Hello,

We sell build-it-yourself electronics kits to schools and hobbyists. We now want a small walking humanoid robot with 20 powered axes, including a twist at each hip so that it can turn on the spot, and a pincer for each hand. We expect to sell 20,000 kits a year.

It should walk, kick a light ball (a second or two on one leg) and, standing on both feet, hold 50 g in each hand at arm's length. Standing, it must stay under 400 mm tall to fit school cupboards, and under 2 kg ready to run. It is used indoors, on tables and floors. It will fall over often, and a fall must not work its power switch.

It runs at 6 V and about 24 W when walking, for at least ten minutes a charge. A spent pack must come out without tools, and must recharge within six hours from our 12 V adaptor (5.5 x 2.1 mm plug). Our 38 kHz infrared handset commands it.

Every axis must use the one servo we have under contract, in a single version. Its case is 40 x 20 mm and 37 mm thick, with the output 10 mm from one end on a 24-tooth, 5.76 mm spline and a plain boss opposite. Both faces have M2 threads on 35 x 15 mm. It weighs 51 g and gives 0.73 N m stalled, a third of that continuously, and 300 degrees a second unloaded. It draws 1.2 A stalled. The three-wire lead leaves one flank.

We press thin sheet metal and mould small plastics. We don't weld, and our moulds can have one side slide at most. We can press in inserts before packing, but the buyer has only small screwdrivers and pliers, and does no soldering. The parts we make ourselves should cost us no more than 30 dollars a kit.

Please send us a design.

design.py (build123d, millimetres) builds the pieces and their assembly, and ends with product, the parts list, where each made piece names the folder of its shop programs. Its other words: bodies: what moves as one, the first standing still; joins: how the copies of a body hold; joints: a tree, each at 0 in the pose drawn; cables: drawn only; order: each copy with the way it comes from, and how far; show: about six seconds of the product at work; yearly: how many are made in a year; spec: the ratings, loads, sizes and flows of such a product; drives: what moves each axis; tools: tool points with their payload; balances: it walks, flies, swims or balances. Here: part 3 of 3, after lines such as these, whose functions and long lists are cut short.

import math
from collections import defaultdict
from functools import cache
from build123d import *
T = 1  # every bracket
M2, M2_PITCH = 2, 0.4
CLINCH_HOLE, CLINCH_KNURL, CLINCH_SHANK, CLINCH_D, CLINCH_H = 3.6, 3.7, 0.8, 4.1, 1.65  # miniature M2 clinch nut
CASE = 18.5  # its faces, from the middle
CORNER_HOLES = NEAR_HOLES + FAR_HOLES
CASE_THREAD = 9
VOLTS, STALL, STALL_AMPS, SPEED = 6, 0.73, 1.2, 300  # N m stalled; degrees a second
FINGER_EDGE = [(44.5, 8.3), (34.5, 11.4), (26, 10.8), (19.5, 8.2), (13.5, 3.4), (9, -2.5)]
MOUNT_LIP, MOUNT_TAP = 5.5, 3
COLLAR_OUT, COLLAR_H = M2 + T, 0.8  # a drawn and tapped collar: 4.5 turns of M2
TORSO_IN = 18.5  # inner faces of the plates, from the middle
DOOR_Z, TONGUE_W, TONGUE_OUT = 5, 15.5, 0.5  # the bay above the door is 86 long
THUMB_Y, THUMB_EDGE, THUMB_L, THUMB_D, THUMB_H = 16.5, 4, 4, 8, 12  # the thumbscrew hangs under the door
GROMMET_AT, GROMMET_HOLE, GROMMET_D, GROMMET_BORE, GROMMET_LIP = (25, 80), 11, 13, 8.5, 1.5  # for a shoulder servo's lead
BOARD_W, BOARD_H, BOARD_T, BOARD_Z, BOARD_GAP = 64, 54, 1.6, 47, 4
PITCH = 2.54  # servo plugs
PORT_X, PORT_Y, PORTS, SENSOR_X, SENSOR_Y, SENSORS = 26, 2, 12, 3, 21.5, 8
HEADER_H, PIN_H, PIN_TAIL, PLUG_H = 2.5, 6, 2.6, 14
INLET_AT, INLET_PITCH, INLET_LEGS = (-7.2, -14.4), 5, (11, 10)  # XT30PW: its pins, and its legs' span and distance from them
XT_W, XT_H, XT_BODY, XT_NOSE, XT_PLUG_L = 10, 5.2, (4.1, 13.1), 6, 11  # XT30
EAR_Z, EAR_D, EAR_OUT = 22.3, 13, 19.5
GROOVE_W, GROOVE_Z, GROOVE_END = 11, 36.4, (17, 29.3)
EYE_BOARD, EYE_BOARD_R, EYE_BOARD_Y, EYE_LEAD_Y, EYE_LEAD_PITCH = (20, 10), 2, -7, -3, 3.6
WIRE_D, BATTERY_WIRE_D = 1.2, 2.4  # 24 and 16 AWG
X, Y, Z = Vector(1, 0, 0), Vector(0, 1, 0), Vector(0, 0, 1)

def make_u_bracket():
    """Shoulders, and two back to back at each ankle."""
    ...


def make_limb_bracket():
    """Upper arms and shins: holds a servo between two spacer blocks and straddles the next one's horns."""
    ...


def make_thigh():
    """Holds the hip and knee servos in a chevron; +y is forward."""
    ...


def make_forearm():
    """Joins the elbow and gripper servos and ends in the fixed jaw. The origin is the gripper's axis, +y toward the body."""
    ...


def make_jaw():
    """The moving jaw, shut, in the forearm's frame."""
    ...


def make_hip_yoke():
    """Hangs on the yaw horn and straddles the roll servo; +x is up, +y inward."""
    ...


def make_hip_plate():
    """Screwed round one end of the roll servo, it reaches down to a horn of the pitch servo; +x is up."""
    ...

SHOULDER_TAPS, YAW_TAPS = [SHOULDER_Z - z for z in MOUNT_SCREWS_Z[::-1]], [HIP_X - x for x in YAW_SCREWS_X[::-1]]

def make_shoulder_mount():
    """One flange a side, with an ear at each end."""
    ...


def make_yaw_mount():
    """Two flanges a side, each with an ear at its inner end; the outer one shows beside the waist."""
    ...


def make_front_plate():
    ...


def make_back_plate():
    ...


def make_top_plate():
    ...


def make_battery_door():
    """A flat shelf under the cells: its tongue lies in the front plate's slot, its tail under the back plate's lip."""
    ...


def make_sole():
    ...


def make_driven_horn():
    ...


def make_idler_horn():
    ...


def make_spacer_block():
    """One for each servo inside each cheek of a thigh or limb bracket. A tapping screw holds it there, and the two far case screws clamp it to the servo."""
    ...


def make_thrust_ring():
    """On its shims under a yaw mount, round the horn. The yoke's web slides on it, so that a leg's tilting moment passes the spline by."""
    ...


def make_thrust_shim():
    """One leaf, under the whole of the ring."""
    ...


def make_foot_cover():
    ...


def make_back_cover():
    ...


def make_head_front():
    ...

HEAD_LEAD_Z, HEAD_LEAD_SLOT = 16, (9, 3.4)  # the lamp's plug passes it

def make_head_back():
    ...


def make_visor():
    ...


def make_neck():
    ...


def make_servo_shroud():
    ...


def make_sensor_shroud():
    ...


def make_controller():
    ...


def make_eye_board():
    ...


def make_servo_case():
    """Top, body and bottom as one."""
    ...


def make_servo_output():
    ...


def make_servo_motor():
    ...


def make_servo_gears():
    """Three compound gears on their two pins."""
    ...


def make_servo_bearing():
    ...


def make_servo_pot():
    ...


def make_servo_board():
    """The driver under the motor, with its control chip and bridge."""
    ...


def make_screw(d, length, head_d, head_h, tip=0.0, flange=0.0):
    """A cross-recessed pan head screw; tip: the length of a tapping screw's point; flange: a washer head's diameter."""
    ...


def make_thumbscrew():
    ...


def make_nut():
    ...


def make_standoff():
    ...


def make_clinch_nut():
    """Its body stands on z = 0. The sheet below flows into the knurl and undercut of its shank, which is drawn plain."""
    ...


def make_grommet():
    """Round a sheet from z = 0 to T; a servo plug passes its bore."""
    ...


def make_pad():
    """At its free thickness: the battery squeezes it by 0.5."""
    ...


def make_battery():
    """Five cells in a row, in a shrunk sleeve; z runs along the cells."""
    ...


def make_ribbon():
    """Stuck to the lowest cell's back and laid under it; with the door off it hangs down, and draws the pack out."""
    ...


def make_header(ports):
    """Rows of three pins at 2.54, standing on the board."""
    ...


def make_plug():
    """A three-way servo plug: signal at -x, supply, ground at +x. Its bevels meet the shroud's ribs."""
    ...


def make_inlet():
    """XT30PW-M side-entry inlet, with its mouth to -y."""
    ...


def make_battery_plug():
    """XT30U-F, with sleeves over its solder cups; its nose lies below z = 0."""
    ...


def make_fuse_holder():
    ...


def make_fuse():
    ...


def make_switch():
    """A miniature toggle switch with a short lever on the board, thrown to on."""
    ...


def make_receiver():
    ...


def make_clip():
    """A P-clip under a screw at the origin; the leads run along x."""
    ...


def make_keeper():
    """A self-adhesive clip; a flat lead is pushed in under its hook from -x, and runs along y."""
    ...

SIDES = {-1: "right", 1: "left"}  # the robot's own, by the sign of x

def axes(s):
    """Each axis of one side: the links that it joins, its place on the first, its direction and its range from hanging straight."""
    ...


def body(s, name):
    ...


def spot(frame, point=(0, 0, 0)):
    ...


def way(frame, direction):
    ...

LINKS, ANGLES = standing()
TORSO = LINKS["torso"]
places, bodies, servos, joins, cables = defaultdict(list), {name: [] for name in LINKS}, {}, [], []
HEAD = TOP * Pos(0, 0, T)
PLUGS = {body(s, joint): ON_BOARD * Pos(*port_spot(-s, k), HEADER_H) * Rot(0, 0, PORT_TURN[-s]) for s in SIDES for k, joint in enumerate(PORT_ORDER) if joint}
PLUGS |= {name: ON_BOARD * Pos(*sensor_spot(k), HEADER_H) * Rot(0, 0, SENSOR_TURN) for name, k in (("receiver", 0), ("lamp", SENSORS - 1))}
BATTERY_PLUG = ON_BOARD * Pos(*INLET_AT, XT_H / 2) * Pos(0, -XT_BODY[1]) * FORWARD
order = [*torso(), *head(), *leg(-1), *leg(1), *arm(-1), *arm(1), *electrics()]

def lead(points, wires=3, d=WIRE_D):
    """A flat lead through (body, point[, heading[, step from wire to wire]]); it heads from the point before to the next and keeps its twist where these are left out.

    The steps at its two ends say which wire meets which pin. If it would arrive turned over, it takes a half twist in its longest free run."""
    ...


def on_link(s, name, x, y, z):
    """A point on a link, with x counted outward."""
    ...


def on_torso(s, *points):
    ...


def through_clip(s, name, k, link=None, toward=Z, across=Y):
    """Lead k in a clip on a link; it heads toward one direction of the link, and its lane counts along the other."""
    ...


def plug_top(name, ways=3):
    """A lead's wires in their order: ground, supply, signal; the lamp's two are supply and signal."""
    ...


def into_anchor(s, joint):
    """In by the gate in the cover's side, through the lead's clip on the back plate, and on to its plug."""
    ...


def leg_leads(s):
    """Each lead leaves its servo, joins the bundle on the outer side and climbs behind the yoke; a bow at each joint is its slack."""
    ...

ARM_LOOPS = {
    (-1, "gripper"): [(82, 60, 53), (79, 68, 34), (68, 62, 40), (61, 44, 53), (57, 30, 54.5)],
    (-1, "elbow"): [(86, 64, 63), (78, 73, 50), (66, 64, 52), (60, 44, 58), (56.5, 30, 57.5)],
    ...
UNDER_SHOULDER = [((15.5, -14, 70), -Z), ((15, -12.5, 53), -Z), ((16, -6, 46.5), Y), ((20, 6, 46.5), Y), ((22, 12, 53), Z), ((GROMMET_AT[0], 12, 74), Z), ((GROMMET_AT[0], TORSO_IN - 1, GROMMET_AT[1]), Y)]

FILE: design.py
def arm_leads(s):
    """The leads go round to the back of the arm, up it, and in a loop behind the shoulder to the cover.

    The right shoulder roll and elbow leads and the left gripper lead start from the inner flank."""
    for k, joint in enumerate(["gripper", "elbow", "shoulder roll"]):
        servo = servos[body(s, joint)]
        climb = [through_clip(s, "forearm", k, across=-s * X), on_link(s, "forearm", 3, 42, -5), through_clip(s, "upper arm", k, across=-s * X), on_link(s, "upper arm", -3 + 9 * k, 36, -14 + 2 * k)]
        from_outer = [
            [*servo.along_case(9), servo.beside(15, 0.5, 16)],
            [*servo.along_case(12), servo.beside(12, -1, 20), servo.beside(1, -4, 24), servo.beside(-13, -6, 23)],
            [*servo.along_case(9.5), servo.beside(11, 1, 20), on_link(s, "upper arm", 8, 42, -8)]]
        from_inner = [
            [*servo.along_case(7), servo.beside(10.5, -1.5, 16), servo.beside(17, -9.5, 12.5)],
            [*servo.along_case(12), servo.beside(12, -1, 19), servo.beside(5, -10, 19.5), servo.beside(-3, -14.5, 22.5), servo.beside(-13, -14, 23)],
            [*servo.along_case(15), servo.beside(15, 1, 20), on_link(s, "upper arm", -5, 39, -6), on_link(s, "upper arm", 6, 44, -3)]]
        lead([*(from_outer if servo.flank > 0 else from_inner)[k], *climb[(0, 2, 4)[k]:], *on_torso(s, *ARM_LOOPS[s, joint]), *into_anchor(s, joint)])
    x, z = GROMMET_AT
    pitch = servos[body(s, "shoulder pitch")]
    if pitch.flank > 0:
        start = [pitch.mouth(), (*on_link(s, "torso", x - 2.4, TORSO_IN - 1, z - 0.5), way(TORSO, (s * 0.35, 1, 0)))]
    else:
        start = [pitch.mouth(0.3, 0.3), *[(*on_link(s, "torso", *point), way(TORSO, heading), way(TORSO, X) * WIRE_D) for point, heading in UNDER_SHOULDER]]
    lead([*start, *on_torso(s, (x, 36, 77)), (*on_link(s, "torso", PORT_X, 47.5, 68.5), way(TORSO, -Z), way(TORSO, X) * PITCH), plug_top(body(s, "shoulder pitch"))])


def head_leads():
    """Out of the nape and off the crown, each in a loop to one side, and in under the cover's top edge, clear of the board and the serial plug."""
    def on_head(y, z, step):
        return "torso", spot(HEAD, (0, y, z)), way(HEAD, Y), way(HEAD, X) * step

    loops = {
        "lamp": (2, [on_head(EYE_BOARD_Y + BOARD_T, EAR_Z + EYE_LEAD_Y, EYE_LEAD_PITCH), on_head(13, HEAD_LEAD_Z, WIRE_D),
                     *on_torso(-1, (8, 22, 112), (24, 24, 116), (35, 28, 108), (30, 27, 99), (16, 29, 96))]),
        "receiver": (3, [on_head(3.5, GROOVE_Z + 1.5, WIRE_D * 1.5), *on_torso(1, (3, 16.5, 126), (15, 18.5, 121), (27, 22, 125), (37, 24, 117), (38, 23, 104), (27, 31, 98), (14, 38, 96))]),
    }
    for name, (wires, loop) in loops.items():
        plug = PLUGS[name]
        under_slope = [("torso", spot(plug, (x, 0, PLUG_H + z)), way(plug, heading), way(plug, Y) * WIRE_D) for x, z, heading in ((16, -3.5, (-1, 0, 0.3)), (6.5, 4.5, -X))]
        lead([*loop, *under_slope, plug_top(name, wires)], wires)


def battery_leads():
    """From the lowest cell down past the door's waist, back over the hips and beside the thumbscrew, and in a loop up to the plug."""
    lead([(*on_link(-1, "torso", 8, 0.5, DOOR_Z + T + 5), way(TORSO, (0, 0.2, -1)), way(TORSO, Y) * BATTERY_WIRE_D), (*on_link(-1, "torso", 8.2, 13, 0), way(TORSO, Y)),
          (*on_link(-1, "torso", 6, 39.5, 5.5), way(TORSO, (0.2, 1, 0))), (*on_link(-1, "torso", 2, 51.5, -6.5), way(TORSO, (0.2, 0, -1))),
          (*on_link(-1, "torso", -3, 39.5, -18.5), way(TORSO, (0.3, -1, 0))), ("torso", spot(BATTERY_PLUG, (0, 0, XT_PLUG_L + 15)), way(BATTERY_PLUG, -Z), way(BATTERY_PLUG, X) * BATTERY_WIRE_D),
          ("torso", spot(BATTERY_PLUG, (0, 0, XT_PLUG_L)), way(BATTERY_PLUG, -Z), way(BATTERY_PLUG, -X) * INLET_PITCH)], 2, BATTERY_WIRE_D)


for s in SIDES:
    leg_leads(s)
    arm_leads(s)
head_leads()
battery_leads()


def all_of(piece, shape):
    return [place * shape for place in places[piece]]


if __name__ == "__main__":
    assembly = Compound(children=[
        *all_of("Front plate", make_front_plate()),  # Front plate
        *all_of("Back plate", make_back_plate()),  # Back plate
        *all_of("Top plate", make_top_plate()),  # Top plate
        *all_of("Shoulder mount", make_shoulder_mount()),  # Shoulder mount
        *all_of("Yaw mount", make_yaw_mount()),  # Yaw mount
        *all_of("Battery door", make_battery_door()),  # Battery door
        *all_of("U bracket", make_u_bracket()),  # U bracket
        *all_of("Limb bracket", make_limb_bracket()),  # Limb bracket
        *all_of("Forearm", make_forearm()),  # Forearm
        *all_of("Jaw", make_jaw()),  # Jaw
        *all_of("Hip yoke", make_hip_yoke()),  # Hip yoke
        *all_of("Hip plate", make_hip_plate()),  # Hip plate
        *all_of("Thigh", make_thigh()),  # Thigh
        *all_of("Sole", make_sole()),  # Sole
        *all_of("Foot cover", make_foot_cover()),  # Foot cover
        *all_of("Back cover", make_back_cover()),  # Back cover
        *all_of("Head front", make_head_front()),  # Head front
        *all_of("Head back", make_head_back()),  # Head back
        *all_of("Visor", make_visor()),  # Visor
        *all_of("Neck", make_neck()),  # Neck
        *all_of("Driven horn", make_driven_horn()),  # Driven horn
        *all_of("Idler horn", make_idler_horn()),  # Idler horn
        *all_of("Spacer block", make_spacer_block()),  # Spacer block
        *all_of("Thrust ring", make_thrust_ring()),  # Thrust ring
        *all_of("Thrust shim", make_thrust_shim()),  # Thrust shim
        *all_of("Servo shroud", make_servo_shroud()),  # Servo shroud
        *all_of("Sensor shroud", make_sensor_shroud()),  # Sensor shroud
        *all_of("Controller", make_controller()),  # Controller
        *all_of("Eye board", make_eye_board()),  # Eye board
        *all_of("Plain servo A", make_servo_case()),  # Plain servo A
        *all_of("Servo output", make_servo_output()),  # Servo output
        *all_of("Servo motor", make_servo_motor()),  # Servo motor
        *all_of("Servo gears", make_servo_gears()),  # Servo gears
        *all_of("Servo bearing", make_servo_bearing()),  # Servo bearing
        *all_of("Servo potentiometer", make_servo_pot()),  # Servo potentiometer
        *all_of("Servo driver", make_servo_board()),  # Servo driver
        *all_of("Battery", make_battery()),  # Battery
        *all_of("Battery plug", make_battery_plug()),  # Battery plug
        *all_of("Battery inlet", make_inlet()),  # Battery inlet
        *all_of("Fuse holder", make_fuse_holder()),  # Fuse holder
        *all_of("Fuse", make_fuse()),  # Fuse
        *all_of("Power switch", make_switch()),  # Power switch
        *all_of("Servo header", make_header(PORTS)),  # Servo header
        *all_of("Sensor header", make_header(SENSORS)),  # Sensor header
        *all_of("Plug", make_plug()),  # Plug
        *all_of("Infrared receiver", make_receiver()),  # Infrared receiver
        *all_of("Lead clip", make_clip()),  # Lead clip
        *all_of("Flat lead clip", make_keeper()),  # Flat lead clip
        *all_of("Standoff", make_standoff()),  # Standoff
        *all_of("Clinch nut", make_clinch_nut()),  # Clinch nut
        *all_of("Grommet", make_grommet()),  # Grommet
        *all_of("Battery pad", make_pad()),  # Battery pad
        *all_of("Pull ribbon", make_ribbon()),  # Pull ribbon
        *all_of("Thumbscrew", make_thumbscrew()),  # Thumbscrew
        *all_of("Nut", make_nut()),  # Nut
        *all_of("Frame screw", make_screw(2, 4, 3.5, 1.3)),  # Frame screw
        *all_of("Board screw", make_screw(2.5, 5, 5, 2.1)),  # Board screw
        *all_of("Case screw", make_screw(2, 8, 3.5, 1.3)),  # Case screw
        *all_of("Long case screw", make_screw(2, 12, 3.5, 1.3)),  # Long case screw
        *all_of("Low head screw", make_screw(2, 8, 3.5, 0.6)),  # Low head screw
        *all_of("Horn screw", make_screw(2, 4, 3.5, 1.3, 0.6)),  # Horn screw
        *all_of("Centre screw", make_screw(2.6, 8, 4.9, 2.16, 2.08)),  # Centre screw
        *all_of("Idler screw", make_screw(2.6, 6, 4.9, 1.8, 2.08, 6.5)),  # Idler screw
        *all_of("Tapping screw 2x5", make_screw(2, 5, 3.8, 1.66, 1.6)),  # Tapping screw 2x5
        *all_of("Tapping screw 2x8", make_screw(2, 8, 3.8, 1.66, 1.6)),  # Tapping screw 2x8
        *all_of("Tapping screw 2x12", make_screw(2, 12, 3.8, 1.66, 1.6)),  # Tapping screw 2x12
    ])


# ================================================================ the product

GOLD, GOLD_PAINT, BLACK = "#d2c78f anodised", "#d2c78f paint", "black plastic"
SERVO = "HSR-8498HB digital robot servo 6 V 0.73 N m"


def made(name, material, finish, threads=(), **more):
    return {name: {"folder": name.lower().replace(" ", "_"), "material": material, "finish": finish, **more} | ({"threads": list(threads)} if threads else {})}


def sheet(name, threads=()):
    return made(name, "aluminium 5052-H32", GOLD, threads)


def bought(name, what, material, finish, grams, threads=()):
    return {name: {"bought": what, "material": material, "finish": finish, "grams": grams} | ({"threads": list(threads)} if threads else {})}


def tapped(start, end):
    return {"male": False, "d": M2, "pitch": M2_PITCH, "from": start, "to": end}


def shank(d, pitch, length):
    return [{"male": True, "d": d, "pitch": pitch, "from": (0, 0, 0), "to": (0, 0, -length)}]


def case_threads():
    return [tapped((x, y, s * CASE), (x, y, s * (CASE - CASE_THREAD))) for x, y in CORNER_HOLES for s in (-1, 1)]


def mount_threads(taps):
    return [tapped((x, s * TORSO_IN, CASE + T - MOUNT_TAP), (x, s * (TORSO_IN - T - COLLAR_H), CASE + T - MOUNT_TAP)) for x in taps for s in (-1, 1)]


def joint_list():
    for s in SIDES:
        for name, (on, moves, _, axis, limits) in axes(s).items():
            link = LINKS[body(s, moves)]
            yield {"name": body(s, name), "type": "hinge", "on": body(s, on), "moves": body(s, moves), "at": link.position, "axis": way(link, axis),
                   "range": [round(limit - ANGLES[s][name], 1) for limit in limits]}


def move(seconds, right, left):
    return {"move": {body(s, name): round((right, left)[s > 0].get(name, drawn) - drawn, 1) for s in SIDES for name, drawn in ANGLES[s].items()}, "seconds": seconds}


# Before a foot lifts and after it lands, the body sways over the other foot with both soles in place
SWAY = {"hip yaw": -0.25, "hip roll": -0.9, "hip pitch": -0.07, "ankle pitch": 0.07, "ankle roll": 1}  # of the standing leg, a degree; the other leg turns the other way
SWAY_TO = {-1: 14, 1: 8}
ARM_OUT = {"shoulder roll": 85, "elbow": 15}


def sway(seconds, s):
    return move(seconds, *[{name: ANGLES[k][name] + k * s * share * SWAY_TO[s] for name, share in SWAY.items()} | (ARM_OUT if k == s else {}) for k in SIDES])


STAND = {"hip yaw": 0, "hip roll": 1, "ankle roll": 10, "gripper": 55} | ARM_OUT
STEP = {"hip roll": 1, "hip pitch": 54, "knee": 62, "ankle pitch": 22, "ankle roll": -10, "shoulder pitch": -30, "shoulder roll": 14, "elbow": 0}
BRACE = STAND | {"ankle roll": 13, "shoulder roll": 100, "elbow": 0}
KICK = {"hip yaw": 24, "hip roll": 14, "hip pitch": 40, "knee": 35, "ankle pitch": 10, "ankle roll": -25, "shoulder pitch": -35, "shoulder roll": 22, "elbow": 0}
REACH = {"shoulder pitch": 92, "shoulder roll": 22, "elbow": -28, "gripper": 58}
GRASP = {"shoulder pitch": 92, "shoulder roll": 12, "elbow": -51}
RELEASE = {"shoulder pitch": 58, "shoulder roll": 22, "gripper": 30}

product = {
    "name": "Servo humanoid robot kit, 20 axes",
    "yearly": 20000,
    "pieces": {
        **sheet("Front plate"), **sheet("Back plate"), **sheet("Top plate"), **sheet("Battery door"),
        **sheet("Shoulder mount", mount_threads(SHOULDER_TAPS)), **sheet("Yaw mount", mount_threads(YAW_TAPS)),
        **sheet("U bracket"), **sheet("Limb bracket"), **sheet("Forearm"), **sheet("Jaw"), **sheet("Hip yoke"), **sheet("Hip plate"), **sheet("Thigh"), **sheet("Sole"),
        **made("Foot cover", "ABS", BLACK), **made("Back cover", "ABS", BLACK), **made("Neck", "ABS", BLACK),
        **made("Head front", "ABS", GOLD_PAINT), **made("Head back", "ABS", GOLD_PAINT), **made("Visor", "PC", "#2b2d30 plastic"),  # smoked: the lamp shines through it
        **made("Driven horn", "PA6-GF30", BLACK), **made("Idler horn", "acetal (POM)", BLACK), **made("Spacer block", "PA6-GF30", BLACK),
        **made("Thrust ring", "acetal (POM)", BLACK), **made("Thrust shim", "stainless steel 304", "stainless steel"),
        **made("Servo shroud", "ABS", BLACK, set=True), **made("Sensor shroud", "ABS", BLACK, set=True),
        **made("Controller", "FR4", "green plastic"), **made("Eye board", "FR4", "green plastic"),
        # A servo is bought whole, the same for all twenty axes: 51 g without its horns. Its gears are drawn standing and without teeth
        **bought("Plain servo A", SERVO, "PA6-GF30", BLACK, 19, case_threads()),
        **bought("Servo output", SERVO, "PA6-GF30", "dark grey plastic", 2), **bought("Servo motor", SERVO, "steel", "zinc steel", 19),
        **bought("Servo gears", SERVO, "PA6-GF30", "white plastic", 3), **bought("Servo bearing", SERVO, "steel", "steel", 1),
        **bought("Servo potentiometer", SERVO, "PA6", "blue plastic", 3), **bought("Servo driver", SERVO, "FR4", "green plastic", 3),
        **bought("Battery", "NiMH battery pack 6 V 1000 mAh, five high-rate 2/3 A cells, 30 A peak, with PTC protection", "PVC", "#8fba55 plastic", 110),
        **bought("Battery plug", "XT30U-F plug 30 A peak", "PA6", "red plastic", 1.2), **bought("Battery inlet", "XT30PW-M socket 30 A peak", "PA6", "red plastic", 1.2),
        **bought("Fuse holder", "Keystone 3568 mini blade fuse holder 30 A", "PA6", BLACK, 1.4), **bought("Fuse", "mini blade fuse 15 A 32 V", "PA6", "blue plastic", 0.6),
        **bought("Power switch", "miniature changeover toggle switch, short lever, board mount, 5 A 28 V", "PA6", "red plastic", 4),
        # A header is brass pins in a nylon strip
        **bought("Servo header", "pin header 3 x 12, 2.54, 3 A a pin", "brass", BLACK, 2.5), **bought("Sensor header", "pin header 3 x 8, 2.54, 3 A a pin", "brass", BLACK, 1.7),
        **bought("Plug", "servo plug, 3 ways, 2.54, 3 A", "PA6", BLACK, 0.4), **bought("Infrared receiver", "infrared receiver 38 kHz 2.5 to 5.5 V", "PC", "dark grey plastic", 0.5),
        **bought("Lead clip", "nylon P-clip 5.5", "PA6", "clear", 0.1), **bought("Flat lead clip", "self-adhesive nylon clip 10 x 8 for flat cable", "PA6", BLACK, 0.1),
        "Standoff": {"bought": "STANDOFF M2.5x5"}, "Nut": {"bought": "ISO4032 M2"},
        **bought("Clinch nut", "miniature self-clinching nut M2", "stainless steel 303", "stainless steel", 0.15, [tapped((0, 0, -CLINCH_SHANK), (0, 0, CLINCH_H))]),
        **bought("Grommet", "rubber grommet for an 11 hole in 1 sheet", "rubber", "black rubber", 0.3),
        **bought("Battery pad", "self-adhesive foam strip 14 x 3.5", "foam", "black rubber", 0.2),
        **bought("Pull ribbon", "polyester ribbon 10 x 0.2", "fabric", "black rubber", 0.1),
        **bought("Frame screw", "JIS B1111 pan head screw M2x4, with locking patch", "steel", "nickel", 0.2, shank(M2, M2_PITCH, 4)),
        **bought("Board screw", "pan head screw M2.5x5 to ISO 7045, with locking patch", "steel", "nickel", 0.4, shank(2.5, 0.45, 5)),
        **bought("Thumbscrew", "knurled thumb screw M2x4, with locking patch", "steel", "blackened steel", 3.2, shank(M2, M2_PITCH, THUMB_L)),
        **bought("Low head screw", "JCIS 10-70 type 2 low pan head screw M2x8", "steel", "blackened steel", 0.2, shank(M2, M2_PITCH, 8)),
        **bought("Case screw", "JIS B1111 pan head screw M2x8", "steel", "blackened steel", 0.25, shank(M2, M2_PITCH, 8)),
        **bought("Long case screw", "JIS B1111 pan head screw M2x12", "steel", "blackened steel", 0.33, shank(M2, M2_PITCH, 12)),
        # A horn screw enters 3, all that a horn has room for over the case screws; four carry 23 N each at stall
        **bought("Horn screw", "JIS B1122 pan head tapping screw 2x4", "steel", "nickel", 0.15, shank(2, -0.63, 4)),
        **bought("Idler screw", "washer head tapping screw 2.6x6", "steel", "nickel", 0.45, shank(2.6, -0.91, 6)),
        "Centre screw": {"bought": "TAPPING 2.6x8"}, "Tapping screw 2x5": {"bought": "TAPPING 2x5"},
        "Tapping screw 2x8": {"bought": "TAPPING 2x8"}, "Tapping screw 2x12": {"bought": "TAPPING 2x12"},
    },
    "bodies": bodies,
    "joins": joins,
    "joints": list(joint_list()),
    "drives": [{"joint": joint, "by": [servo.case, servo.output], "rated": round(STALL / 3, 2), "peak": STALL, "speed": SPEED, "brake": False} for joint, servo in servos.items()],
    "tools": [{"on": f"Forearm-{k + 1}", "at": spot(place, (*FINGER_EDGE[2], 0)), "payload_kg": 0.05} for k, place in enumerate(places["Forearm"])],
    "balances": True,
    # 6 V rail: the NiMH pack, by its 16 AWG leads, XT30 plug (30 A), 15 A blade fuse and a power transistor, to six banks of four servo ports.
    # Each bank has a resettable fuse that holds 3 A and trips at 5 A, for its 3 A pins and 24 AWG leads; an arm's four servos take 4.8 A stalled.
    # 4 A walking; 15 A with all 20 servos stalled, as the pack then sags. A divider tells the processor the pack's voltage.
    # Lock-out: if a short pulls the pack under 3.3 V, a supervisor turns the transistor off, and tries again after a third of a second.
    # The switch is the stop: it carries the transistor's drive and the logic's supply. Thrown to off, it joins the charger to the pack.
    # Charger: a 12 V adaptor at the charge socket wakes the processor, which turns on 0.28 A and a red lamp behind the neck. It turns both off
    # when the pack's voltage stops rising, after about 4 hours, or after 5 at most; no current flows into a full pack.
    # 3.3 V rail: the controller's regulator, 0.1 A, for the processor, the program memory, the buzzer, the serial link and the sensor ports.
    # Each servo: one three-wire lead (pulse, 6 V, ground) from its own keyed port, 1.2 A stalled; its driver and potentiometer are inside it.
    # Infrared receiver: first sensor port, 3.3 V 1 mA. Visor lamp: last sensor port, 9 mA, anode on the 6 V pin and cathode on the switched signal pin.
    "cables": cables,
    "order": order,
    "show": [
        {"light": True, "seconds": 0.3}, sway(0.5, 1), move(0.7, KICK, BRACE), move(0.3, STEP, STAND), sway(0.6, 1),
        sway(0.7, -1), move(0.7, BRACE, KICK), move(0.3, STAND, STEP), sway(0.6, -1), move(0.6, {}, {}),
        move(0.6, REACH, REACH), move(0.4, GRASP, GRASP), move(0.4, RELEASE, RELEASE), move(0.5, {}, {})],
    "spec": {"grams": 1600, "volts": VOLTS, "watts": 24},
}
